We are a contract electronics manufacturer, and our plants still close meter and router housings by hand with small screws.
We want offers under a framework order for a benchtop automatic screwdriving gantry with two heads, 200 machines a year.

1. Screws: M2 pan heads to ISO 7045, 3 to 10 mm long, poured in loose. Torque up to 0.8 N m, so that larger screws can follow later with other tooling.
2. Rate: 12 screws a minute from each head. One fixture can be reloaded from the front while the other is worked.
3. Some products take two screw lengths, so both heads must reach every screw on both fixtures.
4. Our fixtures stay: bases up to 150 mm square, four M5 screws on 142 x 120 mm, two 5 mm pins 142 mm apart on the middle line, 5 kg with the work. Screws seat 40 to 100 mm above the base, and nothing stands higher. Each fixture needs air and a 24 V sensor lead.
5. Each head's vertical axis carries 3 kg of our own equipment besides the screwdriver, and holds it when power fails.
6. Positions repeat within 0.1 mm.
7. The housing beside a screw is pressed with 8 N at most. Missing screws, and screws standing 0.3 mm proud, are reported.
8. Everything stands on a bench of 1,500 x 1,200 mm, under 900 mm high and under 150 kg.
9. Supply: 230 V, 1,050 W at most; air at 0.5 to 0.7 MPa through 8 mm tube.
10. Emergency stops to EN 60204-1, category 1, with a two-channel input for our light curtain.
11. Dropped screws must not get into guides or drives.
12. Operators change bits without tools. Fuses are reached with the machine on its bench.
13. Price aim: 14,000 euros a machine.

## Design

**What two heads and two fixtures ask for**

Both heads must reach both fixtures, and a fixture must come to the front for loading. The moving masses, estimated, are 6.5 kg for a loaded table and 13 kg for a head with its 3 kg of plant equipment.

Twelve screws a minute leaves 5 s each. An M2 x 10 screw takes 25 turns, or 1.5 s at 1,000 rpm. That leaves 3.5 s for picking, two traverses of up to 249 mm and the strokes in z.

**Heads back to back on a fixed bridge**

Two heads on one rail can't pass each other, so they can't both serve both fixtures freely. I put one on each face of the bridge, each with its own rails. The backs of their boxes pass 10 mm apart.

The other choice is what moves in y. A travelling bridge would weigh about 58 kg with its heads, and 75 N would give it only 1.3 m/s². A loaded table gets 75 / 6.5 = 11.5 m/s². So the bridge stands still and two tables run under it.

The bits lie 256 mm in front of and behind the bridge's middle. At the front, the table's rear edge is 12.5 mm clear of the driver's cover. From there to the farthest screw under the rear head is 716 mm, and the stroke is 780 mm. The heads travel 600 mm in x. The nozzles park 128 mm above the tables, so a 100 mm fixture passes under them, even with a long screw hanging out.

The screw presenters stand back to back between the tables, where each head finds its screws in mid-travel. The tightening controllers stand beside the base, which makes the whole 1,276 mm wide.

**Getting an M2 x 3 screw to the bit**

Blowing screws through a hose loses: an M2 x 3 is about 4.6 mm long with a 4 mm head, so it can tip and jam. Each screw is sucked up from a presenter instead. A drum lifts screws onto a vibrating rail, where they hang by their heads in a slot 2.2 mm wide and 12 mm deep. A notched disc turns one at a time under the nozzle. Plant air feeds an ejector, so there is no pump.

The nozzle's bore is 4.1 mm for heads of up to 4.0 mm. Nozzle and driver float separately on one rail, because the driver must press harder than the housing allows. The nozzle's spring has a rate of 0.077 N/mm and is compressed 30 to 50 mm, which gives 2.3 to 3.9 N. The driver's spring gives 12 to 25 N. Each float has a travel sensor, and the difference of the two shows a proud screw. A vacuum switch shows a missing one.

The screwdriver is a bought 100 W servo unit, rated at 0.9 N m.

**Belts across, a screw down**

A ball screw of 10 mm lead would need 4,800 rpm for 800 mm/s over these long strokes. A toothed belt on a 20-tooth pulley moves 60 mm a turn and needs 800 rpm. The four belt axes each have the same type of 2 N m closed-loop stepper and motor plate. The rated 75 N takes 75 x 0.00955 = 0.72 N m. Servo motors would do the same work, but the price aim rules out six of them.

Each strand is tensioned to 65 N. With strands of equal length, the slack one keeps 65 - 62.5 = 2.5 N at the peak of 125 N. Close to the motor the slack strand is short and loses nearly the whole force, so it can go slack there. Whether the belt then keeps its teeth is to be tested. Since 65 N is less than the peak, either the tension must rise above 125 N a strand or the peak must come down below 65 N. That is less than the rated 75 N, so the 0.14 s in points 2 and 10 below would become more than 0.16 s. The load on the motor's bearings and the idler's axle is to be worked out first.

In z, 6.4 kg pulls with 63 N. A 12 mm ball screw of 10 mm lead needs 0.48 N m for 300 N before friction, from a 1.2 N m motor. Its 1 N m brake holds 2π x 1 / 0.01 = 628 N.

The tables run on miniature size 15 rails, which keep the whole drive 30 mm high over the deck. The X rails are 690 mm long. With 600 mm of travel and blocks 61.4 mm long, each has room for one block only.

**A stiff bridge on a light base**

The beam is a 120 mm square aluminium extrusion, hollow, so the X motors lie inside it. Two heads at mid-span, 255 N, bend it about 0.003 mm (I = 8.3 x 10⁶ mm⁴, 720 mm span).

The uprights are 30 mm plates, 210 mm deep. If both heads push sideways with 125 N, the plates lean about 0.006 mm over their 267 mm of free height. They stand over the side walls of the folded steel pan.

The deck is 10 mm aluminium plate and weighs 20 kg. In steel of the same thickness it would weigh 58 kg and break the 150 kg limit. Rails, tables and bridge all locate on it.

**Making 200 a year**

- **Beam, Z bodies and the covers of the rails:** extruded. Long constant sections come nearly finished, and only rail seats, ends, holes and openings are machined.
- **Boxes, panels and brackets:** laser cut and folded steel with clinch nuts, since this needs no tooling of its own.
- **Saddles, carriages and blocks:** milled from 6061, mostly in two set-ups, with side holes drilled in jigs.
- **Chute in the drum:** printed in PA12, for its wings and skirt in one piece.

Rails, ball screws, motors, drives, supplies, pneumatics and touch panels are bought.

**Leads, air and stopping**

Leads and tubes rise in a covered groove, 30 x 18 mm, in each upright. They enter the beam and reach the heads through drag chains of 56 mm radius. Smaller chains follow the tables, each of which carries a socket for the fixture's air and sensor.

A stop, or an open guard input, works a two-channel relay. The axes brake at once, and 0.3 s later a contactor drops the motor power.

**Order of assembly, and service**

Presenters, tables and bridge are built on the bare deck while its underside is open. The deck is then lowered onto the pan and the heads are fitted. The electrics come last, on a tray that closes the pan from below.

To change a bit, the nozzle is unscrewed by its knurled collar and the bit is pulled down. The bit is 230 mm long and clears the deck by 21 mm with the head parked at its outer end.

**Check against the brief**

The changes demanded in 2, 5 and 10, and that of the belts' tension or peak force, aren't in the model that follows, and they hold up its release.

1. Screws and torque: slot and nozzle suit M2 x 3 to 10, and 0.9 N m is rated. Met; reliable feeding is to be tested.
2. Rate: about 4 s a screw, from 0.9 s of traverses, 1.1 s in z, 1.5 s of driving and 0.5 s for suction and clamping. When both heads and both tables start together, the limit in 9 makes one wait while another speeds up. That takes up to 13 x 0.8 / 75 = 0.14 s, or 0.3 s for two traverses, and makes 4.3 s. To be tested. Reloading during work: the tables allow it, with one head idle, because the heads work 512 mm apart. Missed with a light curtain across the front, since the one guard input stops all axes. Motor power must be split, so that the curtain stops only the front head and any table that no safety switch proves out of reach. A screen over and under the bridge must keep hands from the rear head, whose box otherwise passes within arm's reach. To be worked out are the relays and contactors of the two groups, the tables' switches, and a screen that lets tables and heads pass.
3. Reach: met, with 51 mm to spare in x and 54 mm in y.
4. Fixtures: mounting, air and sensor lead are met, and the nozzle comes down to 28 mm above the table. Met also where the work stands 100 mm high right beside a screw that seats at 40 mm, which takes 60 mm: the nozzle is slim for 73 mm below its collar, and the slide's plate, 55 mm behind the bit, hangs at least 84 - 20 = 64 mm over the tip. With nozzle, bit and uprights 25 mm shorter, work over 88 mm high would touch the collar.
5. 3 kg on the vertical axis: carried, and held with 628 N against 63 N when power fails. Missed if the belt breaks: the brake sits on the motor and holds through the belt, so the slide would fall. The motor must drive the ball screw directly, in line above it. To be worked out are its coupling and mount, and how the hose post and the regulator's hoop make way.
6. Repeatability: one motor step is 60 / 1,600 = 0.038 mm. To be tested. The single block on each X rail is the weak spot: how far it lets the bit swing, 196 mm out from the beam, is to be worked out.
7. Pressing force: about 6 N with the nozzle's own weight, before the drag of its tube. To be tested, like the 0.3 mm.
8. Size: 1,280 x 1,044 x 830 mm over screw heads and plugs, without the mains cord. Met, also with the change in 5: the ball screw ends at 728 mm, and the motor's shaft and body make that 728 + 21 + 115 = 864 mm. Mass: 120 kg is budgeted, and the pieces may add up to 140 kg. To be weighed.
9. Power: the supplies are rated at 600 + 150 + 2 x 150 = 1,050 W of output, and their losses come on top. The motion board therefore lets only three steppers speed up at once. At 48 V x 2 A = 96 W each and an assumed efficiency of 0.85, that makes (3 x 96 + 450) / 0.85 = 868 W and leaves 182 W for the other three. Real draw to be tested. Air: met, with an inlet for 8 mm tube and a regulator for 0.05 to 0.85 MPa.
10. Stops: to be tested. A head at full speed brakes in 13 x 0.8 / 75 = 0.14 s, within the 0.3 s. Missed if the contactor welds: both channels end in this one, so the motor power would stay on. Each group in 2 needs two in series, both monitored by its relay. The guard input's plug comes open, since a bridged one would let the machine run without the light curtain. Until the curtain is connected, all axes stand still; with motor power split as in 2, only the front head and any table within reach will.
11. Dropped screws: the covers keep out what falls from above. A screw that rolls across the deck could pass under the table covers, which stand 22.5 mm over it at their edges. So a folded strip 14 mm high stands along each side of both drives, under the saddles' 16 mm. Even on end, an M2 x 10 is only 11.6 mm high. Met for falling and rolling screws; whether one can bounce through the 8.5 mm over a strip is to be tested.
12. Bits and fuses: met. The fuses are in the mains inlet and behind a side hatch, which opens once the controller beside it is moved away. Other work on the electrics means lifting the machine onto trestles. For that, each upright carries two M8 lifting eyes, and the heads are pushed to the middle. In slings at 45 degrees, two of the eyes alone hold 2 x 95 = 190 kg.
13. Price: not costed, so the 14,000 euros aren't shown; bought parts and pieces must be priced for 200 a year before release. Steppers, shared motor plates, folded sheet and extrusions serve it.

One more trade-off: 100 N in the middle of the deck lets it sag about 0.1 mm. This counts in z, where the floats take it up.

design.py (build123d, millimetres) builds the pieces and their assembly, and ends with product, the parts list, where each made piece names the folder of its shop programs. Its other words: bodies: what moves as one, the first standing still; joins: how the copies of a body hold; joints: a tree, each at 0 in the pose drawn; couples: gears, screws, belts and cables; springs: their two ends; cables: drawn only; order: each copy with the way it comes from, and how far; show: about six seconds of the product at work; beside: lies by the product; slings: cloth or cord fast to two bodies; yearly: how many are made in a year; spec: the ratings, loads, sizes and flows of such a product; drives: what moves each axis; tools: tool points with their payload; tolerances: datums, sizes and fits that matter, by piece. Part 1 of 5:

FILE: design.py
"""Back-to-back dual-head screwdriving robot: two tables, a bridge with an X-Z head on each face, two presenters, two controllers."""
import math
from collections import defaultdict
from functools import cache

from build123d import *


def grid(us, vs):
    return [(u, v) for u in us for v in vs]


def row(first, pitch, count):
    return [first + pitch * k for k in range(count)]


def both(half, middle=0):
    return (middle - half, middle + half)


# Threads and stock
PITCH = {3: 0.5, 4: 0.7, 5: 0.8, 6: 1, 8: 1.25, 10: 1.5}
CLEAR = {3: 3.4, 4: 4.5, 5: 5.5, 8: 9, 10: 11}
COUNTERBORE = {3: 6.5, 4: 8, 5: 9.5, 8: 14}
LEAD_IN = 0.4
EDGE_BREAK, CORNER_BREAK = 0.25, 0.5  # on pieces too large to tumble: milled on plates, brushed on panels and sawn ends
NUT_HOLE = {3: 4.2, 4: 5.4, 5: 6.4}  # for clinch nuts and standoffs
THIN, THICK, HEAVY, PAD_T = 1.5, 2, 3, 5  # the gauges of sheet
PANEL_HOLE = 16.3  # for the M16 buttons and sockets
CABLE_HOLE, SMALL_GROMMET, LARGE_GROMMET = 11, 14, 36
COAT_ROOM = 0.4  # a side, where a coated or printed piece slides into another
PINS = {6: ("Dowel", "Diamond pin", 20, 10), 4: ("Small dowel", "Small diamond pin", 12, 7)}  # their names, length, and depth when pressed in

# Base
BASE_X, BASE_Y, BASE_Z = 390, 480, 38
DECK_Z, DECK_T = 158, 10
PAN_TOP, PAN_FLOOR, PAN_Y, PAN_LIP = DECK_Z - DECK_T, BASE_Z + THICK, 475, 28
FEET = grid(both(338), both(428))
STIFFENER_Y = 366
DECK_SCREWS = grid(both(374), (-440, -170, 170, 440))
END_SCREWS = grid([-466], (62, 124))
WALL_SOCKETS, SPARE_PORT = grid(row(-70, 35, 3), [75]), (40, 75)  # the spare one: air on the left, pendant on the right
HATCHES, HATCH, HATCH_SCREWS = grid(both(220), [93]), (216, 66), grid(both(115), both(23))  # two in each side wall
CONSOLE_X, CONSOLE_Y, CONSOLE_KNEE, CONSOLE_CREASE = 357, -540, 99, 136
CONSOLE_SLOPE = math.degrees(math.atan2(CONSOLE_CREASE - CONSOLE_KNEE, -BASE_Y - THIN - CONSOLE_Y))
CONSOLE_SCREWS = grid(both(345), (56, 116))
CONSOLE_WAYS = grid(both(250), [85])
START_X, STOP_AT, POWER_AT = 306, (-512, 93), (-512, 62)
INLET_AT, FAN_AT, FAN_HOLES = (-290, 98), (0, 95), 71.5
REAR_SOCKETS, BUZZER_AT = grid(row(256, 32, 3), [80]), (304, 118)

# Electrics: length, width, height of each unit, and where it stands
MODULES = {"Stepper drive": (102, 76, 34), "Motor supply": (215, 115, 50), "Logic supply": (159, 97, 30), "Mains filter": (64, 50, 30),
           "Safety relay": (99, 45, 52), "Contactor": (58, 45, 50), "Terminal block": (90, 26, 20), "Air manifold": (36, 20, 20),
           "DC fuses": (54, 26, 30), "Earth bar": (90, 12, 12), "Braking clamp": (70, 50, 30),
           "Servo supply": (112, 82, 30), "Servo drive": (112, 76, 34), "Vacuum valve": (20, 24, 60), "Head terminals": (16, 30, 30)}
EAR = 5
TRAY_X, TRAY_Y, TRAY_LAP, TRAY_Z = 293, 288, 18, BASE_Z  # the tray closes an opening in the pan from below
TRAY_SCREWS = grid(both(TRAY_X + TRAY_LAP / 2), row(-240, 240, 3)) + grid(row(-200, 200, 3), both(TRAY_Y + TRAY_LAP / 2))
ON_TRAY = {"Stepper drive": grid([-215], row(-240, 96, 6)), "Motor supply": [(160, 90)], "Logic supply": [(195, -70)], "Mains filter": [(230, 250)],
           "Safety relay": [(200, -250)], "Contactor": [(200, -180)], "Terminal block": [(90, 250), (-50, 90)], "Air manifold": [(-50, 0)],
           "DC fuses": [(250, -138)], "Earth bar": [(215, 195)], "Braking clamp": [(-50, 180)]}
BOARD_T, STANDOFF_L = 1.6, 10
MOTION_BOARD, MOTION_AT = (170, 120), (-20, -200)
MOTION_PLUGS = {"power": (-66, -49), **{f"drive {k + 1}": (x, 48) for k, x in enumerate(row(-60, 24, 6))}, "head 1": (-38, -50), "head 2": (-8, -50),
                "home": (25, -50), "console": (53, -50), "link": (76, -20), "cell": (76, 16), "tool 1": (-76, 8), "tool 2": (-76, 30)}
TIGHTENING_BOARD, TIGHTENING_AT = (110, 70), (0, 170)
MIDDLE_POSTS = {MOTION_BOARD: [(0, 55), (8, -55)], TIGHTENING_BOARD: []}  # under the rows of plugs
TIGHTENING_PLUGS = {"power": (-34, -25), "robot": (-4, -26), "drive": (28, -26), "panel": (28, 26)}

# Belt axes: x runs along the travel, z stands on the face that carries the rails
MOTOR_W, MOTOR_HOLES, MOTOR_PILOT, MOTOR_FLANGE, MOTOR_L, MOTOR_SHAFT = 57, 47.14, 38.1, 5, 98, 21  # NEMA 23
MOTOR_SCREWS = grid(both(MOTOR_HOLES / 2), both(MOTOR_HOLES / 2))
TENSION = 2  # outward in the Z motor's slots; inward it has the same slack as the belt motors
SLACK, TAKE_UP = 7, 3  # a belt motor's plate slides in so far to let the belt on, and out so far to tension it
TEETH, BELT_PITCH, BELT_W, BELT_Z = 20, 3, 15, 3  # HTD 3M
BELT_IN, BELT_OUT = 9.17, 10.4
MOTOR_PLATE, MOTOR_PLATE_Z, MOTOR_PLATE_SCREWS = (-69, 30.5), (-4, 1), grid((-60, -42), both(MOTOR_HOLES / 2))
JACK_Z, JACK_HEAD, JACK_LUG = 5.5, 52, 22  # the screw that draws the plate outward
JAW_X, JAW_L, JAW_SCREWS, PINCH_SCREWS = -7, 30, both(9), grid(both(8), [21])
IDLER_BEARINGS, IDLER_SEAT = (2, 14), 12.99  # 686 bearings, pressed in
SWITCH_SCREWS = grid(both(8), [0])
BUFFER_L, X_BUFFER_D, X_BUFFER_L = 4, 16, 17
RAIL_W = 15
HGR = {"rail": 15, "pitch": 60, "screw": 4, "seat": 9.7, "high": 28, "under": 4.3, "wide": 34, "long": 61.4, "holes": grid(both(13), both(13)), "thread": 5}
MGN = {"rail": 10, "pitch": 40, "screw": 3, "seat": 5.5, "high": 16, "under": 4, "wide": 32, "long": 42.1, "holes": grid(both(10), both(12.5)), "thread": 4}

# Y axes
Y_APART, Y_PARK, Y_STROKE = 348, -385, 780
Y_RAIL, Y_RAILS, Y_RAIL_SCREWS = (-435, 445), both(45), row(-415, MGN["pitch"], 22)
Y_BLOCKS = grid(both(28), Y_RAILS)
Y_MOTOR, Y_IDLER, Y_HOME = 422, -422.5, (-422, -24)
Y_ENDS, Y_END_L, Y_END_W, Y_END_H = (-464, 474), 24, 142, 27
Y_END_SCREWS, Y_COVER_SCREWS, Y_COVER_IN, Y_COVER_W, Y_COVER_T = grid([12], both(31)), grid([16], both(56)), 8, 133, 3
Y_BUFFERS, Y_BUFFER_D, Y_BUFFER_L, Y_BUFFER_STUD = grid(both(19), [20]), 12, 12, 6
Y_BUFFER_SEAT = Y_END_L + BUFFER_L - Y_BUFFER_L  # sunk into the end block, so that only their crush stands out
Y_COVER_RIB, Y_COVER_LIP, Y_GLIDES = both(3, 45), 4.5, grid(both(40), both(22))
Y_STRIP, Y_STRIP_SCREWS = (63, 76, 14), grid(row(-400, 200, 5), [71])  # wall, rim and height of the strips that stop rolling screws
Y_RAIL_PINS = grid(row(-395, 400, 3), [Y_RAILS[1] + RAIL_W / 2 + 2])  # the master rail is pushed against them
SADDLE_L, SADDLE_W, SADDLE_TOP, SADDLE_BACK, Y_JAW_Y = 100, 160, 33, 25.5, 22
TABLE_L, TABLE_W, TABLE_T, TABLE_SCREWS = 165, 168, 9, grid(both(33), both(76))
FIXTURE_HOLES, FIXTURE_DOWELS, TABLE_DOWELS = grid(both(60), both(71)), grid([0], both(71)), grid([15], both(76))
Y_CHAIN_Y, Y_CHAIN = 162, {"high": 16, "wide": 26, "pitch": 20, "radius": 32, "bend": -432, "fixed": -10, "moving": -385}
Y_ARM_X, Y_ARM_SCREWS, Y_CHAIN_BOX = -33, grid(both(9), [20.5]), (80, 32, 20)
FIXTURE_X = 33  # socket for the fixture's air and sensors

# Bridge and X axes: z from RISE over the bench, as for the heads
RISE = 25  # with nozzle and bit as much longer, the heads clear tall work beside a low screw
UPRIGHT_FOOT = DECK_Z - RISE
BEAM_Z, BEAM_X, BEAM_HALF, BEAM_WALL, BEAM_ROOF = 460, 360, 60, 8, 5
BEAM_PORTS, BEAM_DOWELS, RAIL_SHOULDER = grid(both(44), both(45)), [(54, 54), (-54, -54)], 2
BRIDGE_Y, BRIDGE_TOP, SLOT_TOP = 105, BEAM_Z + BEAM_HALF + THIN, 46
BRIDGE_COVER_SCREWS = grid(row(-330, 220, 4), both(56))
UPRIGHT_T, UPRIGHT_SCREWS = 30, grid([BASE_X - 15], (-88, -28, 32))
UPRIGHT_DOWELS = [(side * (BASE_X - 15), side * 2) for side in (1, -1)]  # one under each upright
LIFTING_EYES = grid([BASE_X - 15], both(75))  # beside the drag chains' lanes
DUCT, DUCT_DEPTH, DUCT_SEAM, DUCT_SCREWS = (54, 84), 18, 44, grid((49, 96), (165, 360))
X_PARK, X_STROKE = -300, 600
X_RAIL, X_RAILS, X_RAIL_SCREWS = both(345), both(38), row(-290, HGR["pitch"], 11)
X_MOTOR, X_IDLER, X_HOME = 326, -340, (-290, -16)
X_CARRIAGE_X, X_JAW_SEAT, X_JAW_T, X_JAW_SCREW = 42, 33.5, 6, [(15, 33)]
X_COVER_Z, X_COVER_W, X_COVER_SCREWS, X_END_L = 43, 66, grid(both(354), both(27)), 11
X_END_SCREWS, X_BUFFER = grid(both(17), [32]), [(0, 32)]
WING_Y, HEAD_SCREWS = 39.5, both(26)
X_CHAIN_Y, X_CHAIN = -25, {"high": 23, "wide": 40, "pitch": 30, "radius": 56, "bend": 67, "fixed": -240, "moving": -252}
X_CHAIN_BOX, BEAM_WAY = (100, 44, 26.5), ((-330, -262), (-34, -10))
CHAIN_LIFT, CHAIN_WALL, CHAIN_SCREW = 0.5, 1.5, 6

# Heads: x from the head's middle, y from the bridge's, z from RISE over the bench
Z_STROKE, Z_LEAD, FLOAT = 100, 10, 20
Z_X, Z_BACK, Z_FLOOR, Z_FRONT, Z_WALL, Z_BODY = 41, -112, -120, -190, 7, (414, 660)
Z_FOOT, Z_BLOCK_TOP, Z_MOTOR_TOP, HEAD_TOP = 410, 678, 684, 711
Z_END_SCREWS = grid(both(37.25), [-180]) + grid(both(16), [-116])
Z_RAIL, Z_RAIL_SCREWS, Z_BLOCKS, Z_HOME = (422, 658), row(450, HGR["pitch"], 4), (555, 625), (22, 641)
SCREW_Y, Z_MOTOR_Y, Z_MOTOR_L, Z_BELT_W, Z_PULLEY_Z, Z_SHAFT = -172, -71.5, 115, 9, 691, 6.35
SHIM = 0.5  # under the ball screw's bearings
Z_CARRIAGE, NUT_SEAT, WING_X = (519, 655), 605, 28
NUT_SCREWS = [(16 * math.cos(math.radians(a)), SCREW_Y + 16 * math.sin(math.radians(a))) for a in (30, 150, 210, 330)]  # SFU1210 flange
Z_BUFFERS, Z_WAYS = grid(both(WING_X), [-153]), [(-WING_X, 527), (WING_X, 566)]
LOOP_X, LOOP_W, LOOP_SLOT, LOOP_AT, LOOP_RADII, LOOP_CLIPS = 31, 9, (574, 656), (-111, 619), (34, 30), grid(both(34), [-63])  # where the slide's leads roll
Z_CAP_SCREWS, Z_TONGUE_SCREWS = grid((-130, -165), [669]), grid(both(15), [-181])
Z_PLATE_Y, Z_PLATE_Z, Z_PLATE_SCREWS = (-201, -193), (387, 646), grid(both(29.5), (553, 625))
Z_PLATE_SPARES, SENSOR_SPARES, Z_PLATE_STUD = grid(both(37), row(481, 24, 6)), grid([-31], (392, 401)), [(30, 410)]
FLOAT_RAIL, FLOAT_RAIL_SCREWS, NOZZLE_BLOCK, DRIVER_BLOCK = (396, 646), row(431, MGN["pitch"], 6), 420, 560
SLIDE_BACK = Z_PLATE_Y[0] - MGN["high"]
SLIDE_FRONT = SLIDE_BACK - 8
ROD_X, ROD_Y, SPRING_L, LUG_H = 23, SLIDE_BACK - 4, 94, 10
NOZZLE_EAR, DRIVER_EAR, LUG_SCREWS = 436, 540, grid((8.5, 14.5), [LUG_H / 2])
BIT_Y, NOZZLE_TIP, HOLDER_Z, PORT_Z, HOLDER_SCREWS = -256, 303, (384, 406), 395, grid([0], (389.5, 400))
BUSH_D, BUSH_L, BUSH_SCREW = 7, 8, [(BIT_Y, 402)]
NOZZLE_BORE, NOZZLE_MOUTH, NOZZLE_THROAT = 4.1, 5, 4.8  # for an M2 head of 3.7 to 4.0, ISO 7045
DRIVER_Z, CHUCK_Z, FLANGE_SCREWS = (590, 606), 519, grid(both(9), [598])
DRIVER_SCREWS = [(s * 16.26, BIT_Y + s * 16.26) for s in (-1, 1)]  # 40 mm servo: 46 mm bolt circle
DRIVER_LOOP, DRIVER_ENTRY, DRIVER_ENTRY_Z = (38, -218, 710), 20, 655  # the top corner of its cable's loop, and the angle and level at which that enters
GUARD_X, GUARD_Y, GUARD_Z, GUARD_SCREWS = 34, (-290, -235), (527, 719), grid((-242, -270), [598])
SENSOR_SCREWS = grid([-25], (400, 462))
SENSORS = [Location(), Pos(0, 0, NOZZLE_EAR + DRIVER_Z[1] - 3) * Rot(0, 180, 0)]  # one reads the nozzle's float; the second reads the driver's
BOX_X, BOX_REAR, BOX_Z = 47, -5, 552
SHELF_SCREWS, BOX_SCREWS, BOX_SIDE_SCREW = grid(both(12), [566]) + grid(both(12), [590]), grid(both(29), [563]), [(-60, 681)]
SHELF_SIDE_SCREW, ROOF_SCREWS = [(-85, 563)], grid(both(36), [-50])
ON_SHELF = {"Vacuum valve": [(-21, -26)], "Head terminals": [(22, -27)]}
SWITCH_WAY_Y, ROOF_WAY = -62, (0, -25)
X_ARM_SCREWS, SWITCH_ARM_SCREWS, HOOP_SCREWS = grid(both(10, X_CHAIN_Y), (594, 613)), grid([-92], (600, 655)), grid((-95, -106), [698])
HEAD_REGULATOR, HEAD_REGULATOR_AT = 30, (-23, -100, 764)
VACUUM_SWITCH_AT, VACUUM_FILTER_AT = (-68, 644), (-68, 595)
POST_X, POST_TOP, POST_SCREWS = (-27, -10), 773, grid([-18.5], (669, 681))

# On the uprights
MAIN_REGULATOR, MAIN_REGULATOR_AT, REGULATOR_SCREWS = 40, (-428, -7, 255), grid((-29, 15), [275])
AIR_INLET = {HEAD_REGULATOR: 5, MAIN_REGULATOR: 13.16}  # M5 and G1/4
PENDANT_Y, PENDANT_Z, HOLDER_TOP, PENDANT_SCREWS = -35, (177, 377), 285, grid((-96, 26), [276])

# Presenters: x from the middle, y from the bridge's middle, z from the bench
RISER_X, RISER_Y, RISER_TOP, RISER_SCREWS = 62.5, (-290, -50), 193, grid(both(50), (-275, -65))
CRADLE_X, CRADLE_Y, CRADLE_TOP, CRADLE_SCREWS, LOCK_SCREWS = 68.5, (-293, -48), 203, grid(both(25), (-277, -63)), [(-256.5, 212), (-71, 212)]
CASE_X, CASE_FRONT, CASE_FACE, CASE_REAR, CASE_FLOOR, CASE_STEP, CASE_TOP, CASE_T = 58, -266, -186, -58, 215, 279, 350, 6
CASE_SCREWS = {"floor": grid((-212, -85), [CASE_FLOOR + CASE_T / 2]), "rear": grid([CASE_REAR - CASE_T / 2], (235, 340)),
               "face": grid([CASE_FACE + CASE_T / 2], (245, 340)), "front": grid([CASE_FRONT + CASE_T / 2], [239]),
               "nose": grid((-245, -205), [CASE_STEP - 5]), "guard": grid([-128], (300, 324))}
CASE_FEET, FRONT_SCREWS, NEST_SCREWS, STOP_HOLES = grid(both(42), (-248, -78)), grid(row(-27, 27, 3), [226.5]), grid(both(9), [264]), [(62, -277), (53, -284)]
CASE_ROOF, FACE_BLEND, LID_Y, LID_LIPS = CASE_TOP + THIN, 4, (-182, -114), (-157, -133)
DRUM_Z, DRUM_Y, DRUM_R, DRUM_RIM, DRUM_GAP = 279, (-138, -106), 54, 2.5, 0.7
DRUM_MOTOR_SCREWS, VANES, VANE_T, VANE_TIP, VANE_RAKE = grid(both(24), [DRUM_Z]), 8, 3, 42, 40
HOPPER_FLAT, HOPPER_MOUTH, HOPPER_FALL, CHASE_X, CHASE_Y = 17, 40, 25, 11.5, -158
HOPPER_Y, HOPPER_Z = (CASE_FACE + CASE_T + COAT_ROOM, DRUM_Y[0] - DRUM_GAP - THIN), DRUM_Z - HOPPER_MOUTH
TRACK_HALF, TRACK_LOW, TRACK_END, SLOT_W, SLOT_DEPTH = 4, 262, -120, 2.2, 12  # for M2 screws, 3 to 10 long
CHUTE_X, CHUTE_T, CHUTE_SCREW = 25, 2, [(0, TRACK_LOW + 3)]
DISC_R, DISC_RIM, DISC_Z, DISC_MOTOR_X = 14, 14.8, (273, 281), 23
GATE_TOP, BRUSH_SCREWS, CRADLE_PLAY = DISC_Z[1] + 2.2, grid(both(8), [290]), 2
DISC_Y = BIT_Y + DISC_R
VIBRATOR_Y, VIBRATOR_TOP, VIBRATOR_X, TRACK_X, TRACK_FOOT = -205, TRACK_LOW, 25, 8, 3
TRACK_COVER_SCREWS, EYES, KEYPAD_AT, JACKS = grid(both(8.5), [-205]), grid(both(27), [BIT_Y + 3]), (30, 324), [(42, 244), (42, 230)]
FACE_WAY, FACE_GROMMET = (46, 232), 16  # for the wires to the nose

# Controllers: x from the middle, y from the front edge, z from the bench
CONTROLLER_AT, CONTROLLER_X, CONTROLLER_D, CONTROLLER_Z = grid(both(520), [-466]), 118, 195, (10, 247)
CONTROLLER_IN = CONTROLLER_X - THIN
CONTROLLER_SCREWS = {"front": grid([14], (40, 232)), "lid": grid((46, 150), [232]), "floor": grid((46, 150), [22]), "rear": grid([182], [130])}
CONTROLLER_FEET, CONTROLLER_SOCKETS = grid(both(104), (18, 177)), grid(row(-70, 70, 3), [75])
PANEL_Z, PANEL_SIZE, PANEL_SCREWS = 143, (200, 146), grid(both(95), both(60, 143))
ROCKER_AT, EARTH_JACK_AT = (95, 29), (-98, 28)
IN_CONTROLLER = {"Servo supply": [(-48, 105)], "Servo drive": [(48, 105)]}


# ---------------------------------------------------------------- features

WAY = {"+X": Vector(1, 0, 0), "-X": Vector(-1, 0, 0), "+Y": Vector(0, 1, 0), "-Y": Vector(0, -1, 0), "+Z": Vector(0, 0, 1), "-Z": Vector(0, 0, -1)}
CUT, HANGING, HERE, MIDDLE = Mode.SUBTRACT, (Align.CENTER, Align.CENTER, Align.MAX), [Location()], [(0, 0)]
TURNED = Rot(0, 0, 180)


def plane(axis, level):
    """The sketch plane across an axis; its coordinates are the other two, in the order x, y, z."""
    return {"X": Plane.YZ.offset(level), "Y": Plane.XZ.offset(-level), "Z": Plane.XY.offset(level)}[axis]


def seats(side, level, spots):
    """Places on a face that looks toward side, with z pointing out of it: for holes, and for the screws in them."""
    return [Location(Plane(plane(side[1], level).from_local_coords(spot), z_dir=WAY[side])) for spot in spots]


def either_side(half, spots):
    return seats("-X", -half, spots) + seats("+X", half, spots)


def within(frames, places):
    return [frame * place for frame in frames for place in places]


def sunk(places, depth):
    return within(places, [Pos(0, 0, -depth)])


def shifted(spots, centre):
    return [(u + centre[0], v + centre[1]) for u, v in spots]


def prism(sketch, axis, span, mode):
    extrude(plane(axis, min(span)) * sketch, amount=abs(span[1] - span[0]), dir=WAY["+" + axis], mode=mode)


def pad(x, y, z, r=0, axis="Z", mode=Mode.ADD):
    """A rectangle, rounded by r, extruded along the axis."""
    u, v, span = {"X": (y, z, x), "Y": (x, z, y), "Z": (x, y, z)}[axis]
    with BuildSketch() as sketch, Locations((sum(u) / 2, sum(v) / 2)):
        size = abs(u[1] - u[0]), abs(v[1] - v[0])
        RectangleRounded(*size, r) if r else Rectangle(*size)
    prism(sketch.sketch, axis, span, mode)


def pocket(x, y, z, r=0, axis="Z"):
    pad(x, y, z, r, axis, CUT)


def rounds(axis, span, d, spots=MIDDLE, mode=Mode.ADD):
    with BuildSketch() as sketch, Locations(*spots):
        Circle(d / 2)
    prism(sketch.sketch, axis, span, mode)


def hexagon(axis, span, across, spots=MIDDLE, mode=Mode.ADD):
    with BuildSketch() as sketch, Locations(*spots):
        RegularPolygon(across / 2, 6, major_radius=False)
    prism(sketch.sketch, axis, span, mode)


def slots(axis, span, wide, travel, spots, angle=0):
    with BuildSketch() as sketch, Locations(*spots):
        SlotCenterToCenter(travel, wide, rotation=angle)
    prism(sketch.sketch, axis, span, CUT)


def profile(axis, span, corners, mode=Mode.ADD):
    """A polygon of (u, v) or (u, v, radius), extruded along the axis."""
    with BuildSketch() as sketch:
        Polygon(*[corner[:2] for corner in corners], align=None)
        for u, v, r in (corner for corner in corners if len(corner) == 3):
            fillet(sketch.vertices().sort_by_distance((u, v, 0))[0], r)
    prism(sketch.sketch, axis, span, mode)


def mirrored(half):
    """A whole outline from its right half."""
    return half + [(-corner[0], *corner[1:]) for corner in reversed(half)]


def beside(path, distance):
    """The path moved to its left."""
    ways = [(Vector(b) - Vector(a)).normalized() for a, b in zip(path, path[1:])]
    normals = [Vector(-way.Y, way.X) for way in ways]
    mitres = [(a + b) / (1 + a.dot(b)) for a, b in zip(normals[:1] + normals, normals + normals[-1:])]
    return [(u + m.X * distance, v + m.Y * distance) for (u, v), m in zip(path, mitres)]


def folded(axis, span, path, t):
    """A strip of sheet, t thick to the left of the path, with an inside radius of t at each fold."""
    inner = beside(path, t)
    left = [(Vector(b) - Vector(a)).cross(Vector(c) - Vector(b)).Z > 0 for a, b, c in zip(path, path[1:], path[2:])]
    face = [path[0], *[(*p, 2 * t if turn else t) for p, turn in zip(path[1:], left)], path[-1]]
    back = [inner[0], *[(*p, t if turn else 2 * t) for p, turn in zip(inner[1:], left)], inner[-1]]
    profile(axis, span, face + back[::-1])


def brush(panel, t, size):
    """Breaks the cut edges of outline, windows and slots on both faces; with size 0 the panel stays as the laser leaves it."""
    def across(edge):
        return edge.geom_type == GeomType.LINE and abs(edge.length - t) < 0.001

    cut = [face for face in panel.faces() if any(map(across, face.edges())) and not any(edge.is_closed for edge in face.edges()) and face.area < t * face.outer_wire().length / 2]
    if size:
        chamfer([edge for face in cut for edge in face.edges() if not across(edge)], size)


def break_rims(piece, axis, size):
    """Breaks the rims of the two outermost faces across the axis; with size 0 they stay as end mill or saw leave them."""
    levels = piece.faces().filter_by(axis).group_by(axis)
    if size:
        chamfer([edge for face in levels[0] + levels[-1] for edge in face.outer_wire().edges()], size)


def turned(outline, places=HERE, mode=Mode.ADD):
    """An outline of (radius, z), revolved about z."""
    with BuildSketch(Plane.XZ) as sketch:
        Polygon(*outline, align=None)
    solid = revolve(sketch.sketch, Axis.Z, mode=Mode.PRIVATE)
    with Locations(*places):
        add(solid, mode=mode)


def drill(places, d, depth):
    with Locations(*places):
        Cylinder(d / 2, depth, align=HANGING, mode=CUT)


def tap(places, d, depth, blind=False):
    drill(places, d, depth)
    if blind:
        drill(places, d - PITCH[d], depth + 3 * PITCH[d])


def ream(places, d, depth):
    turned([(0, 0), (d / 2 + LEAD_IN, 0), (d / 2, -LEAD_IN), (d / 2, -depth), (0, -depth)], places, CUT)


def counterbore(places, d, depth, head):
    drill(places, CLEAR[d], depth)
    drill(places, COUNTERBORE[d], head)


def countersink(places, d, depth):
    """For an ISO 10642 head."""
    drill(places, CLEAR[d], depth)
    turned([(0, 0), (1.12 * d, 0), (0, -1.12 * d)], places, CUT)


def motor_seat(frames, wall, beyond):
    """The recess in which a belt motor's plate slides, and the window through which the motor drops in."""
    for start, end, depth in ((MOTOR_PLATE[0], 0, -MOTOR_PLATE_Z[0]), (-MOTOR_W / 2, beyond, wall)):
        span = (start - SLACK - 1, end)
        with BuildSketch(*map(Plane, frames)) as sketch, Locations((sum(span) / 2, 0)):
            RectangleRounded(span[1] - span[0], MOTOR_W + 2, 5.5)
        extrude(sketch.sketch, amount=-depth, mode=CUT)
    tap(within(frames, seats("+Z", MOTOR_PLATE_Z[0], MOTOR_PLATE_SCREWS)), 4, wall + MOTOR_PLATE_Z[0])


def corners_of(size, inset=5):
    return grid(both(size[0] / 2 - inset), both(size[1] / 2 - inset))


def posts_of(board):
    return corners_of(board) + MIDDLE_POSTS[board]


def ears(name):
    return grid(both(MODULES[name][0] / 2 + EAR), [0])


def module_screws(table, level, turn=0):
    return [seat for name, spots in table.items() for seat in within([Pos(*spot, level) * Rot(0, 0, turn) for spot in spots], seats("+Z", 0, ears(name)))]


def block_screws(kind, blocks):
    return [hole for block in blocks for hole in shifted(kind["holes"], block)]


def chain_screws(chain, end):
    return grid([chain[end] + math.copysign(12, chain["bend"] - chain[end])], both(CHAIN_SCREW))


def chain_top(chain):
    return CHAIN_LIFT + chain["high"] + 2 * chain["radius"]


def box_screws(box):
    return grid([-box[0] - 10], both(CHAIN_SCREW))


# Where the units stand
Y_AXES = [Pos(x, 0, DECK_Z) * Rot(0, 0, 90) for x in both(Y_APART / 2)]
Y_CHAINS = [axis * Pos(0, side * Y_CHAIN_Y) for axis, side in zip(Y_AXES, (1, -1))]
Y_BOXES = within(Y_CHAINS, [Pos(Y_CHAIN["fixed"] + 1, 0) * TURNED])
Y_END_PLACES = [Pos(Y_ENDS[0], 0), Pos(Y_ENDS[1], 0) * TURNED]
SIDES = [Location(), TURNED]
Y_STRIP_PLACES = within([Pos(sum(Y_ENDS) / 2, 0)], SIDES)
BEAM_FACE = Pos(0, -BEAM_HALF, 0) * Rot(90, 0, 0)
BEAM_FACES = within(SIDES, [BEAM_FACE])
X_BOX = Pos(X_CHAIN["fixed"] - 1, X_CHAIN_Y)
Z_GUIDE = Location(Plane((0, Z_FLOOR, 0), x_dir=(0, 0, 1), z_dir=(0, -1, 0)))
FLOAT_GUIDE = Location(Plane((0, Z_PLATE_Y[0], 0), x_dir=(0, 0, 1), z_dir=(0, -1, 0)))
Z_HOME_PLACE = Z_GUIDE * Pos(Z_HOME[1], -Z_HOME[0]) * TURNED
LUGS = [Pos(ROD_X, Z_PLATE_Y[0], NOZZLE_EAR + SPRING_L), Pos(-ROD_X, Z_PLATE_Y[0], DRIVER_EAR + SPRING_L + LUG_H) * Rot(0, 180, 0)]
BOX_WAYS = seats("-X", -BOX_X, grid([SWITCH_WAY_Y], (VACUUM_SWITCH_AT[1], VACUUM_FILTER_AT[1]))) + seats("+Z", HEAD_TOP, [ROOF_WAY])
START_SEATS = [Pos(x, CONSOLE_Y, CONSOLE_KNEE) * Rot(CONSOLE_SLOPE, 0, 0) * Pos(0, 38, 0) for x in both(START_X)]
X_CHAIN_TOP = BRIDGE_TOP + chain_top(X_CHAIN)
X_ARM_TOP = X_CHAIN_TOP - X_CHAIN["high"] - CHAIN_LIFT
CONTROLLER_BED = CONTROLLER_Z[0] + THIN

# Each earth lug has a screw of its own; x points along the lug
EARTH_STUDS = {"Base pan": [Pos(345, 330, PAN_FLOOR) * TURNED, Pos(345, 260, PAN_FLOOR) * Rot(0, 0, -90)], "Console": [Pos(-290, -512, BASE_Z + THIN)],
               **{name: [Pos(x, THICK - BASE_Y, 60) * Rot(-90, 0, 0) * Rot(0, 0, -90)] for name, x in (("Rear panel", -235), ("Front panel", -200))},
               "Deck": [Pos(290, 300, PAN_TOP) * Rot(180, 0, 0) * TURNED],
               "Controller chassis": [Pos(-40, 22, CONTROLLER_BED) * TURNED]}

# Threads in sheet are clinch nuts: the sheet's gauge, and for each size the seats on the side that the screws come from
HATCH_SPOTS = [spot for hatch in HATCHES for spot in shifted(HATCH_SCREWS, hatch)]
SHEET_NUTS = {
    "Base pan": (THICK, {5: seats("+Z", PAN_TOP, DECK_SCREWS), 4: either_side(BASE_X, END_SCREWS + [(-y, z) for y, z in END_SCREWS] + HATCH_SPOTS)
                         + seats("-Z", BASE_Z, TRAY_SCREWS) + EARTH_STUDS["Base pan"]}),
    "Rear panel": (THICK, {3: seats("-Y", -BASE_Y, shifted(grid(both(20), [0]), INLET_AT)), 4: EARTH_STUDS["Rear panel"]}),
    "Front panel": (THICK, {4: EARTH_STUDS["Front panel"]}),
    "Console": (THIN, {4: EARTH_STUDS["Console"]}),
    "Left console end": (THICK, {4: seats("+Y", -BASE_Y, CONSOLE_SCREWS[:2])}),
    "Right console end": (THICK, {4: seats("+Y", -BASE_Y, CONSOLE_SCREWS[2:])}),
    "Electrics tray": (THICK, {3: module_screws(ON_TRAY, TRAY_Z)}),
    "Head shelf": (THICK, {3: seats("+Y", BOX_REAR - THIN, BOX_SCREWS) + either_side(BOX_X - THIN, SHELF_SIDE_SCREW) + module_screws(ON_SHELF, BOX_Z + THICK)}),
    "Left head side": (THIN, {3: seats("-X", -BOX_X, SWITCH_ARM_SCREWS + HOOP_SCREWS) + seats("+Z", HEAD_TOP - THIN, ROOF_SCREWS[:1])}),
    "Right head side": (THIN, {3: seats("+X", BOX_X, X_ARM_SCREWS + HOOP_SCREWS) + seats("+Z", HEAD_TOP - THIN, ROOF_SCREWS[1:])}),
    "X chain bracket": (THIN, {3: seats("+Z", X_ARM_TOP, shifted(chain_screws(X_CHAIN, "moving"), (-X_PARK, X_CHAIN_Y)))}),
    "Drum guard": (THIN, {3: either_side(CASE_X, CASE_SCREWS["guard"])}),
    "Controller front": (THIN, {3: either_side(CONTROLLER_IN, CONTROLLER_SCREWS["front"])}),
    "Controller lid": (THIN, {3: either_side(CONTROLLER_IN, CONTROLLER_SCREWS["lid"])}),
    "Controller chassis": (THIN, {3: either_side(CONTROLLER_IN, CONTROLLER_SCREWS["floor"] + CONTROLLER_SCREWS["rear"]) + seats("-Z", CONTROLLER_Z[0], CONTROLLER_FEET)
                                  + module_screws(IN_CONTROLLER, CONTROLLER_BED, 90), 4: EARTH_STUDS["Controller chassis"]}),
}


def nut_holes(name):
    t, sizes = SHEET_NUTS[name]
    for d, places in sizes.items():
        drill(places, NUT_HOLE[d], t)


# ---------------------------------------------------------------- base

@cache
def make_base_pan(edge=EDGE_BREAK):
    with BuildPart() as pan:
        lip = BASE_X - PAN_LIP
        folded("Y", both(PAN_Y), [(-lip, PAN_TOP), (-BASE_X, PAN_TOP), (-BASE_X, BASE_Z), (BASE_X, BASE_Z), (BASE_X, PAN_TOP), (lip, PAN_TOP)], THICK)
        for side in (-1, 1):
            pocket((side * (lip - 9), side * (BEAM_X + DUCT_DEPTH)), [side * y for y in DUCT], (PAN_TOP - THICK, PAN_TOP), 4)
        drill(within(SIDES, seats("+Z", PAN_TOP, UPRIGHT_SCREWS)), 14, THICK)  # room for the heads of the uprights' screws
        pocket(both(TRAY_X), both(TRAY_Y), (BASE_Z, PAN_FLOOR), 10)
        for y, z in HATCHES:
            pocket(both(BASE_X), both(HATCH[0] / 2, y), both(HATCH[1] / 2, z), 10, "X")
        drill(either_side(BASE_X, WALL_SOCKETS + [SPARE_PORT]), PANEL_HOLE, THICK)
        drill(seats("+Z", PAN_FLOOR, FEET), CLEAR[10], THICK)
        nut_holes("Base pan")
        slots("Z", (BASE_Z, PAN_FLOOR), 5, 35, grid(row(-150, 20, 16), [-335]), 90)  # air inlet
        brush(pan, THICK, edge)
    return pan.part


@cache
def make_base_stiffener(edge=EDGE_BREAK):
    with BuildPart() as stiffener:
        folded("X", both(BEAM_X), [(STIFFENER_Y + 20, PAN_TOP), (STIFFENER_Y, PAN_TOP), (STIFFENER_Y, PAN_FLOOR), (STIFFENER_Y + 80, PAN_FLOOR)], THICK)
        for x in row(-235, 235, 3):
            pocket(both(100, x), (STIFFENER_Y, STIFFENER_Y + THICK), (58, 132), 12, "Y")
        drill(seats("+Z", PAN_FLOOR + THICK, [foot for foot in FEET if foot[1] > 0]), CLEAR[10], THICK)
        brush(stiffener, THICK, edge)
    return stiffener.part


@cache
def make_foot_pad():
    """Leads a foot's load to the stiffener's web."""
    with BuildPart() as plate:
        pad(both(22), (-18, 54), (0, PAD_T), 3)
        rounds("Z", (0, PAD_T), CLEAR[10], mode=CUT)
    return plate.part


@cache
def make_hatch(edge=EDGE_BREAK):
    with BuildPart() as hatch:
        pad((0, THIN), both(HATCH[0] / 2 + 14), both(HATCH[1] / 2 + 10), 4, "X")
        rounds("X", (0, THIN), CLEAR[4], HATCH_SCREWS, CUT)
        brush(hatch, THIN, edge)
    return hatch.part


def end_panel():
    x = BASE_X + COAT_ROOM + THICK
    folded("Z", (BASE_Z, DECK_Z), [(-x, 22 - BASE_Y), (-x, -BASE_Y), (x, -BASE_Y), (x, 22 - BASE_Y)], THICK)
    drill(seats("+X", x, END_SCREWS), CLEAR[4], 2 * x)


@cache
def make_front_panel(edge=EDGE_BREAK):
    with BuildPart() as panel:
        end_panel()
        drill(seats("-Y", -BASE_Y, CONSOLE_SCREWS), CLEAR[4], THICK)
        drill(seats("-Y", -BASE_Y, CONSOLE_WAYS), LARGE_GROMMET, THICK)
        nut_holes("Front panel")
        brush(panel, THICK, edge)
    return panel.part


@cache
def make_rear_panel(edge=EDGE_BREAK):
    with BuildPart() as panel:
        end_panel()
        skin = (-BASE_Y, THICK - BASE_Y)
        pocket(both(14, INLET_AT[0]), skin, both(24, INLET_AT[1]), 2, "Y")
        nut_holes("Rear panel")
        drill(seats("-Y", -BASE_Y, REAR_SOCKETS + [BUZZER_AT]), PANEL_HOLE, THICK)
        drill(seats("-Y", -BASE_Y, shifted(corners_of((FAN_HOLES, FAN_HOLES), 0), FAN_AT)), CLEAR[4], THICK)
        for z in row(-28, 8, 8):
            slots("Y", skin, 5, round(2 * math.sqrt(35 ** 2 - z ** 2)), shifted([(0, z)], FAN_AT))
        brush(panel, THICK, edge)
    return panel.part


CONSOLE_OUTLINE = [(-BASE_Y - THIN, DECK_Z - 1), (-BASE_Y - THIN, CONSOLE_CREASE), (CONSOLE_Y, CONSOLE_KNEE), (CONSOLE_Y, BASE_Z), (-BASE_Y, BASE_Z)]


@cache
def make_console(edge=EDGE_BREAK):
    with BuildPart() as console:
        folded("X", both(CONSOLE_X), CONSOLE_OUTLINE, THIN)
        drill(START_SEATS, PANEL_HOLE, THIN)
        nut_holes("Console")
        brush(console, THIN, edge)
    return console.part


def console_end(side):
    """A wall that is welded into the console's end, with a flange for the screws from behind."""
    top, crease, knee, corner, back = beside(CONSOLE_OUTLINE, THIN)
    x, edge = side * CONSOLE_X, -BASE_Y - 2 * THICK
    peak = knee[1] + (edge - knee[0]) * math.tan(math.radians(CONSOLE_SLOPE))
    profile("X", (x - side * THICK, x), [(edge, peak), (*knee, THIN), (*corner, THIN), (edge, back[1])])
    folded("Z", (BASE_Z + 4, CONSOLE_CREASE - 8), [(x, edge - 5), (x, -BASE_Y), (x - side * 22, -BASE_Y)][::side], THICK)
    rounds("X", both(THICK, x), PANEL_HOLE, [STOP_AT], CUT)


@cache
def make_left_console_end():
    with BuildPart() as end:
        console_end(-1)
        pocket(both(THICK, -CONSOLE_X), both(6.4, POWER_AT[0]), both(9.55, POWER_AT[1]))
        nut_holes("Left console end")
    return end.part


@cache
def make_right_console_end():
    with BuildPart() as end:
        console_end(1)
        rounds("X", both(THICK, CONSOLE_X), PANEL_HOLE, [POWER_AT], CUT)  # reset button
        nut_holes("Right console end")
    return end.part


@cache
def make_electrics_tray(edge=EDGE_BREAK):
    """The base's service panel: it goes in last, from below, and is let down on its leads with every terminal in reach."""
    with BuildPart() as tray:
        pad(both(TRAY_X + TRAY_LAP), both(TRAY_Y + TRAY_LAP), (TRAY_Z - THICK, TRAY_Z), 8)
        drill(seats("+Z", TRAY_Z, TRAY_SCREWS), CLEAR[4], THICK)
        nut_holes("Electrics tray")
        drill(seats("+Z", TRAY_Z, shifted(posts_of(MOTION_BOARD), MOTION_AT)), NUT_HOLE[3], THICK)
        brush(tray, THICK, edge)
    return tray.part


def bare_board(size):
    with BuildPart() as board:
        pad(both(size[0] / 2), both(size[1] / 2), (0, BOARD_T))
        drill(seats("+Z", BOARD_T, posts_of(size)), 3.2, BOARD_T)
    return board.part


@cache
def make_motion_board():
    return bare_board(MOTION_BOARD)


DECK_WAYS = grid(both(Y_APART / 2 + Y_CHAIN_Y), [30]) + [(42, -12), (-42, 12)]


@cache
def make_deck(edge=EDGE_BREAK):
    with BuildPart() as deck:
        through = (PAN_TOP, DECK_Z)
        pad(both(BASE_X), both(BASE_Y - THICK - COAT_ROOM), through, 3)
        break_rims(deck, Axis.Z, edge)
        countersink(seats("+Z", DECK_Z, DECK_SCREWS), 5, DECK_T)
        drill(within(SIDES, seats("+Z", DECK_Z, UPRIGHT_SCREWS)), CLEAR[8], DECK_T)
        ream(seats("+Z", DECK_Z, UPRIGHT_DOWELS), 6, DECK_T)
        for side in (-1, 1):
            pocket((side * (BEAM_X + 1), side * (BEAM_X + DUCT_DEPTH)), [side * y for y in DUCT], through, 5)
        motor_seat(within(Y_AXES, [Pos(Y_MOTOR, 0)]), DECK_T, MOTOR_PLATE[1] + TAKE_UP + 0.5)
        ream(within(Y_AXES, seats("+Z", 0, Y_RAIL_PINS)), 4, DECK_T)
        tap(within(Y_AXES, seats("+Z", 0, grid(Y_RAIL_SCREWS, Y_RAILS) + shifted(SWITCH_SCREWS, Y_HOME))), 3, DECK_T)
        drill(within(Y_AXES, seats("+Z", 0, shifted([(30, 0)], Y_HOME))), CABLE_HOLE, DECK_T)
        ream(within(Y_AXES, seats("+Z", 0, [(Y_IDLER, 0)])), 6, DECK_T)
        tap(within(within(Y_AXES, Y_END_PLACES), seats("+Z", 0, Y_END_SCREWS)), 5, DECK_T)
        tap(within(within(Y_AXES, Y_STRIP_PLACES), seats("+Z", 0, Y_STRIP_SCREWS)), 3, DECK_T)
        tap(within(Y_CHAINS, seats("+Z", 0, chain_screws(Y_CHAIN, "fixed"))) + within(Y_BOXES, seats("+Z", 0, box_screws(Y_CHAIN_BOX))), 3, DECK_T)
        tap(within(SIDES, seats("+Z", DECK_Z, RISER_SCREWS)), 5, DECK_T)
        tap(EARTH_STUDS["Deck"], 4, DECK_T)
        drill(seats("+Z", DECK_Z, DECK_WAYS), SMALL_GROMMET, DECK_T)
    return deck.part


# ---------------------------------------------------------------- belt drives and tables

@cache
def make_idler_axle():
    with BuildPart() as axle:
        low, high, press, seat = IDLER_BEARINGS[0], IDLER_BEARINGS[1] + 5, 3.01, 3
        turned([(0, -8), (2.6, -8), (press, -7.3), (press, 0), (4, 0), (4, low), (seat, low), (seat, high), (2.5, high),
                (2.5, high + 0.75), (seat, high + 0.75), (seat, high + 1.5), (2.7, high + 1.8), (0, high + 1.8)])
    return axle.part


@cache
def make_y_belt_jaw():
    with BuildPart() as jaw:
        foot, top = MGN["high"] - 6, SADDLE_BACK
        profile("X", both(JAW_L / 2), [(BELT_OUT, 2.5), (15.5, 2.5), (15.5, foot), (27, foot), (27, MGN["high"]), (15.5, MGN["high"]), (15.5, top), (BELT_OUT, top)])
        tap(seats("-Y", BELT_OUT, PINCH_SCREWS), 3, 15.5 - BELT_OUT)
        tap(seats("+Z", MGN["high"], grid(JAW_SCREWS, [Y_JAW_Y])), 3, 6)
    return jaw.part


@cache
def make_x_belt_jaw():
    """Its arm is screwed to the carriage's end, so the belt is freed with the head in place."""
    with BuildPart() as jaw:
        side, under, seat, end = (BELT_OUT, 19.5), HGR["high"], X_JAW_SEAT - JAW_X, X_JAW_SEAT + X_JAW_T - JAW_X
        profile("Y", side, [(-JAW_L / 2, 2.5), (JAW_L / 2, 2.5), (JAW_L / 2, 20.5, 6), (end, 20.5), (end, under + 9.5), (seat, under + 9.5), (seat, under), (-JAW_L / 2, under)])
        rounds("Y", side, 4, [(seat - 1.3, under + 1.3)], CUT)
        tap(seats("-Y", BELT_OUT, PINCH_SCREWS), 3, side[1] - BELT_OUT)
        drill(seats("+X", end, X_JAW_SCREW), CLEAR[4], end - seat)
    return jaw.part


@cache
def make_x_motor_plate():
    """Carries an X or a table's motor, which comes out with it between the rails. A screw in its lug tensions the belt."""
    with BuildPart() as plate:
        low, top = MOTOR_PLATE_Z
        pad(MOTOR_PLATE, both(MOTOR_W / 2 + 0.8), MOTOR_PLATE_Z, 6)
        pad((JACK_LUG, MOTOR_PLATE[1]), both(5), (top, 10))
        rounds("Z", MOTOR_PLATE_Z, MOTOR_PILOT + 0.2, mode=CUT)
        tap(seats("+Z", top, MOTOR_SCREWS), 4, top - low)
        slots("Z", MOTOR_PLATE_Z, CLEAR[4], SLACK + TAKE_UP, shifted(MOTOR_PLATE_SCREWS, ((SLACK - TAKE_UP) / 2, 0)))
        tap(seats("+X", MOTOR_PLATE[1], [(0, JACK_Z)]), 4, MOTOR_PLATE[1] - JACK_LUG)
    return plate.part


@cache
def make_saddle():
    with BuildPart() as saddle:
        under, side = MGN["high"], SADDLE_W / 2
        profile("X", both(SADDLE_L / 2), mirrored([(14, 21.5), (14, under), (side, under), (side, SADDLE_TOP), (side - 8, SADDLE_TOP), (side - 8, 21), (62, 21), (62, SADDLE_BACK)]))
        for y in both(sum(Y_COVER_RIB) / 2):
            pocket(both(SADDLE_L / 2), both(4.5, y), (21, SADDLE_BACK))
        ream(seats("+Z", SADDLE_TOP, TABLE_DOWELS), 4, 8)
        pocket(both(JAW_L / 2 + 3, JAW_X), (1.5, 16), (under, SADDLE_BACK), 3)
        counterbore(seats("+Z", SADDLE_BACK, block_screws(MGN, Y_BLOCKS) + shifted(grid(JAW_SCREWS, [Y_JAW_Y]), (JAW_X, 0))), 3, SADDLE_BACK - under, 4.5)
        tap(seats("+Z", SADDLE_TOP, TABLE_SCREWS), 4, 9, blind=True)
        for face, y in (("-Y", -side), ("+Y", side)):
            tap(seats(face, y, shifted(Y_ARM_SCREWS, (Y_ARM_X, 0)) + shifted(Y_ARM_SCREWS, (FIXTURE_X, 0))), 3, 6, blind=True)
    return saddle.part


@cache
def make_table():
    """Carries the customer's fixture, which holds the work 35 mm or more above it."""
    with BuildPart() as table:
        pad(both(TABLE_L / 2), both(TABLE_W / 2), (0, TABLE_T), 1)
        counterbore(seats("+Z", TABLE_T, TABLE_SCREWS), 4, TABLE_T, 4.4)
        tap(seats("+Z", TABLE_T, FIXTURE_HOLES), 5, TABLE_T)
        ream(seats("+Z", TABLE_T, FIXTURE_DOWELS), 5, TABLE_T)
        ream(seats("-Z", 0, TABLE_DOWELS), 4, 6)
    return table.part


def y_end_block():
    pad((0, Y_END_L), both(Y_END_W / 2), (0, Y_END_H))
    for side in (-1, 1):
        for y in ((62, Y_END_W), (Y_COVER_RIB[0] - 1, Y_COVER_RIB[1] + 1)):
            pocket((Y_COVER_IN - 3.5, 2 * Y_END_L), [side * v for v in y], (Y_END_H - Y_COVER_LIP - 0.5, Y_END_H), 3.5)
    counterbore(seats("+Z", Y_END_H, Y_END_SCREWS), 5, Y_END_H, 10)
    tap(seats("+Z", Y_END_H, Y_COVER_SCREWS), 3, 8.5, blind=True)
    (y, z), r = Y_BUFFERS[1], Y_BUFFER_D / 2
    pocket((Y_BUFFER_SEAT, 2 * Y_END_L), both(y + r + 3.5), (z - r - 1, Y_END_H), 3.5)  # for the buffers, under the cover
    tap(seats("+X", Y_BUFFER_SEAT, Y_BUFFERS), 4, 8, blind=True)


@cache
def make_y_end_block():
    with BuildPart() as block:
        y_end_block()
    return block.part


@cache
def make_y_motor_block():
    """The rear end block: the motor's plate slides under it, and the tensioning screw bears on its back."""
    with BuildPart() as block:
        y_end_block()
        wall = Y_ENDS[1] - Y_MOTOR - MOTOR_PLATE[1] - TAKE_UP - 0.5
        pocket((wall, 2 * Y_END_L), both(MOTOR_W / 2 + 2), (0, 11), 5.5)
        drill(seats("-X", 0, [(0, JACK_Z)]), CLEAR[4], wall)
    return block.part


Y_COVER_SECTION = mirrored([(Y_COVER_RIB[0], 0, 0.5), (Y_COVER_RIB[0], -Y_COVER_LIP, 0.5), (Y_COVER_RIB[1], -Y_COVER_LIP, 0.5), (Y_COVER_RIB[1], 0, 0.5),
                            (Y_COVER_W / 2 - 3, 0, 0.5), (Y_COVER_W / 2 - 3, -Y_COVER_LIP, 0.5), (Y_COVER_W / 2, -Y_COVER_LIP, 0.5), (Y_COVER_W / 2, Y_COVER_T, 2)])


@cache
def make_y_cover(edge=EDGE_BREAK):
    """Ribbed underneath; pressed down, it rides on the saddle's glides."""
    with BuildPart() as cover:
        profile("X", (Y_ENDS[0] + Y_COVER_IN, Y_ENDS[1] - Y_COVER_IN), Y_COVER_SECTION)
        break_rims(cover, Axis.X, edge)
        drill(within(Y_END_PLACES, seats("+Z", Y_COVER_T, Y_COVER_SCREWS)), CLEAR[3], Y_COVER_T)
    return cover.part

@cache
def make_y_strip(edge=EDGE_BREAK):
    """Stops screws that roll toward the rails; the saddle passes over it."""
    with BuildPart() as strip:
        wall, rim, high = Y_STRIP
        folded("X", both((Y_ENDS[1] - Y_ENDS[0]) / 2 - Y_END_L - 0.5), [(wall, high), (wall, 0), (rim, 0)], THIN)
        drill(seats("+Z", THIN, Y_STRIP_SCREWS), CLEAR[3], THIN)
        brush(strip, THIN, edge)
    return strip.part


@cache
def make_y_chain_bracket():
    with BuildPart() as bracket:
        root, wall, top = SADDLE_W / 2, Y_CHAIN_Y - Y_CHAIN["wide"] / 2 - 2 * HEAVY - 0.5, chain_top(Y_CHAIN) + CHAIN_LIFT + HEAVY
        folded("X", both(26), [(Y_CHAIN_Y + 14, top), (wall, top), (wall, SADDLE_TOP - 0.5), (root, SADDLE_TOP - 0.5), (root, MGN["high"])], HEAVY)
        pocket(both(14), (wall, wall + HEAVY), (46, 70), 2, "Y")
        drill(seats("-Y", root, Y_ARM_SCREWS), CLEAR[3], HEAVY)
        drill(seats("+Z", top, grid(both(21), both(CHAIN_SCREW, Y_CHAIN_Y))), CLEAR[3], HEAVY)
    return bracket.part


def chain_box(box):
    """A hood over the hole where leads come up into a chain: open toward +x, with a foot behind."""
    length, wide, high = box
    with BuildPart() as hood:
        folded("X", (2 * THIN - length, 0), [(wide / 2, 0), (wide / 2, high), (-wide / 2, high), (-wide / 2, 0)], THIN)
        folded("Y", both(wide / 2 - 2 * THIN - 1), [(-20, high), (-length - 1, high), (-length - 1, THIN), (-length - 16, THIN)], THIN)
        drill(seats("+Z", THIN, box_screws(box)), CLEAR[3], THIN)
    return hood.part


@cache
def make_y_chain_box():
    return chain_box(Y_CHAIN_BOX)


@cache
def make_x_chain_box():
    return chain_box(X_CHAIN_BOX)


# ---------------------------------------------------------------- bridge

def upright(outer_holes, edge):
    """Drawn on the right; the left one stands half a turn from it. A covered groove takes the leads up to the beam."""
    with BuildPart() as post:
        groove, under = (BEAM_X, BEAM_X + DUCT_DEPTH), BEAM_Z - BEAM_HALF - THIN
        pad((BEAM_X, BASE_X), both(BRIDGE_Y), (UPRIGHT_FOOT, BRIDGE_TOP), CORNER_BREAK, "X")
        profile("X", groove, [(DUCT[0], UPRIGHT_FOOT), (DUCT[1], UPRIGHT_FOOT), (DUCT[1], 496, 8), (36, 496, 5), (36, 512, 8), (6, 512, 8), (6, 424, 8), (DUCT[0], 424, 8)], CUT)
        pocket((BEAM_X, BEAM_X + THIN), (DUCT_SEAM, BRIDGE_Y + 9), (UPRIGHT_FOOT - 9, under), 7, "X")
        break_rims(post, Axis.X, edge)
        tap(seats("-X", BEAM_X + THIN, DUCT_SCREWS), 3, 6, blind=True)
        counterbore(seats("+X", BASE_X, shifted(BEAM_PORTS, (0, BEAM_Z))), 8, UPRIGHT_T, 9)
        ream(seats("-X", BEAM_X, shifted(BEAM_DOWELS, (0, BEAM_Z))), 6, 11)
        counterbore(seats("+X", BASE_X, [(-BEAM_HALF - JACK_Z, BEAM_Z)]), 4, UPRIGHT_T, BASE_X - X_MOTOR - JACK_HEAD)
        tap(seats("-X", BEAM_X, [(side * (BEAM_HALF + z), BEAM_Z + y) for y, z in X_END_SCREWS + X_BUFFER for side in (-1, 1)]), 4, 12, blind=True)
        tap(seats("-Z", UPRIGHT_FOOT, UPRIGHT_SCREWS), 8, 22, blind=True)
        tap(seats("+Z", BRIDGE_TOP, LIFTING_EYES), 8, 14, blind=True)
        ream(seats("-Z", UPRIGHT_FOOT, UPRIGHT_DOWELS[:1]), 6, 12)
        tap(seats("+X", BASE_X, shifted(outer_holes, (0, -RISE))), 4, 8, blind=True)  # these are given from the bench
    return post.part


@cache
def make_right_upright(edge=EDGE_BREAK):
    return upright(PENDANT_SCREWS, edge)


@cache
def make_left_upright(edge=EDGE_BREAK):
    return upright([(-y, z) for y, z in REGULATOR_SCREWS], edge)


@cache
def make_duct_cover(edge=EDGE_BREAK):
    with BuildPart() as cover:
        top = BEAM_Z - BEAM_HALF - THIN - 0.3
        profile("X", (BEAM_X, BEAM_X + THIN), [(DUCT_SEAM + 0.3, UPRIGHT_FOOT + 0.3), (BRIDGE_Y, UPRIGHT_FOOT + 0.3), (BRIDGE_Y, top), (DUCT_SEAM + 0.3, top, 7)])
        drill(seats("-X", BEAM_X, DUCT_SCREWS), CLEAR[3], THIN)
        brush(cover, THIN, edge)
    return cover.part


def beam_section(stock=0):
    """The extrusion, along x: thick faces for the rails, a shoulder over each upper one, and a screw port in each corner.
    It is extruded with stock on the rails' seats and on the shoulders."""
    pad(both(BEAM_X), both(BEAM_HALF), both(BEAM_HALF), 1, "X")
    shoulder = X_RAILS[1] + RAIL_W / 2
    pad(both(BEAM_X), both(BEAM_HALF + RAIL_SHOULDER), (shoulder - stock, shoulder + 3))
    for z in X_RAILS if stock else ():
        pad(both(BEAM_X), both(BEAM_HALF + stock), both(RAIL_W / 2 + 0.5, z))
    y, z = BEAM_HALF - BEAM_WALL, BEAM_HALF - BEAM_ROOF
    profile("X", both(BEAM_X), mirrored([(36, -z, 2), (36, -33, 6), (y, -33, 2), (y, 33, 2), (36, 33, 6), (36, z, 2)]), CUT)
    rounds("X", both(BEAM_X), 8 - 1.2, BEAM_PORTS, CUT)


TOP_SCREWS = within(SIDES, within([Pos(0, X_CHAIN_Y)], seats("+Z", 0, chain_screws(X_CHAIN, "fixed"))) + within([X_BOX], seats("+Z", 0, box_screws(X_CHAIN_BOX))))


def beam_ways(z):
    for side in (-1, 1):
        pocket(*[[side * v for v in span] for span in BEAM_WAY], z, 6)


@cache
def make_beam():
    with BuildPart() as beam:
        beam_section()
        for face, x in (("-X", -BEAM_X), ("+X", BEAM_X)):
            tap(seats(face, x, BEAM_PORTS), 8, 18)
        ream(within(SIDES, seats("+X", BEAM_X, BEAM_DOWELS)), 6, 12)
        motor_seat(within(BEAM_FACES, [Pos(X_MOTOR, 0)]), BEAM_WALL, BEAM_X + 9 - X_MOTOR)
        tap(within(BEAM_FACES, seats("+Z", 0, grid(X_RAIL_SCREWS, X_RAILS))), 4, 8, blind=True)
        tap(within(BEAM_FACES, seats("+Z", 0, shifted(SWITCH_SCREWS, X_HOME))), 3, BEAM_WALL)
        drill(within(BEAM_FACES, seats("+Z", 0, shifted([(30, 0)], X_HOME))), CABLE_HOLE, BEAM_WALL)
        ream(within(BEAM_FACES, seats("+Z", 0, [(X_IDLER, 0)])), 6, BEAM_WALL)
        tap(seats("+Z", BEAM_HALF, BRIDGE_COVER_SCREWS) + seats("-Z", -BEAM_HALF, BRIDGE_COVER_SCREWS), 3, 6, blind=True)
        tap(sunk(TOP_SCREWS, -BEAM_HALF), 3, BEAM_ROOF)
        beam_ways((BEAM_HALF - BEAM_ROOF, BEAM_HALF))
    return beam.part


def bridge_cover():
    top = BEAM_HALF + THIN
    folded("X", both(BEAM_X - 0.3), [(BRIDGE_Y, SLOT_TOP), (BRIDGE_Y, top), (-BRIDGE_Y, top), (-BRIDGE_Y, SLOT_TOP)], THIN)
    drill(seats("+Z", top, BRIDGE_COVER_SCREWS), CLEAR[3], THIN)


@cache
def make_lower_bridge_cover(edge=EDGE_BREAK):
    with BuildPart() as cover:
        bridge_cover()
        brush(cover, THIN, edge)
    return cover.part


@cache
def make_upper_bridge_cover(edge=EDGE_BREAK):
    with BuildPart() as cover:
        bridge_cover()
        drill(sunk(TOP_SCREWS, -BEAM_HALF - THIN), CLEAR[3], THIN)
        beam_ways((BEAM_HALF, BEAM_HALF + THIN))
        brush(cover, THIN, edge)
    return cover.part
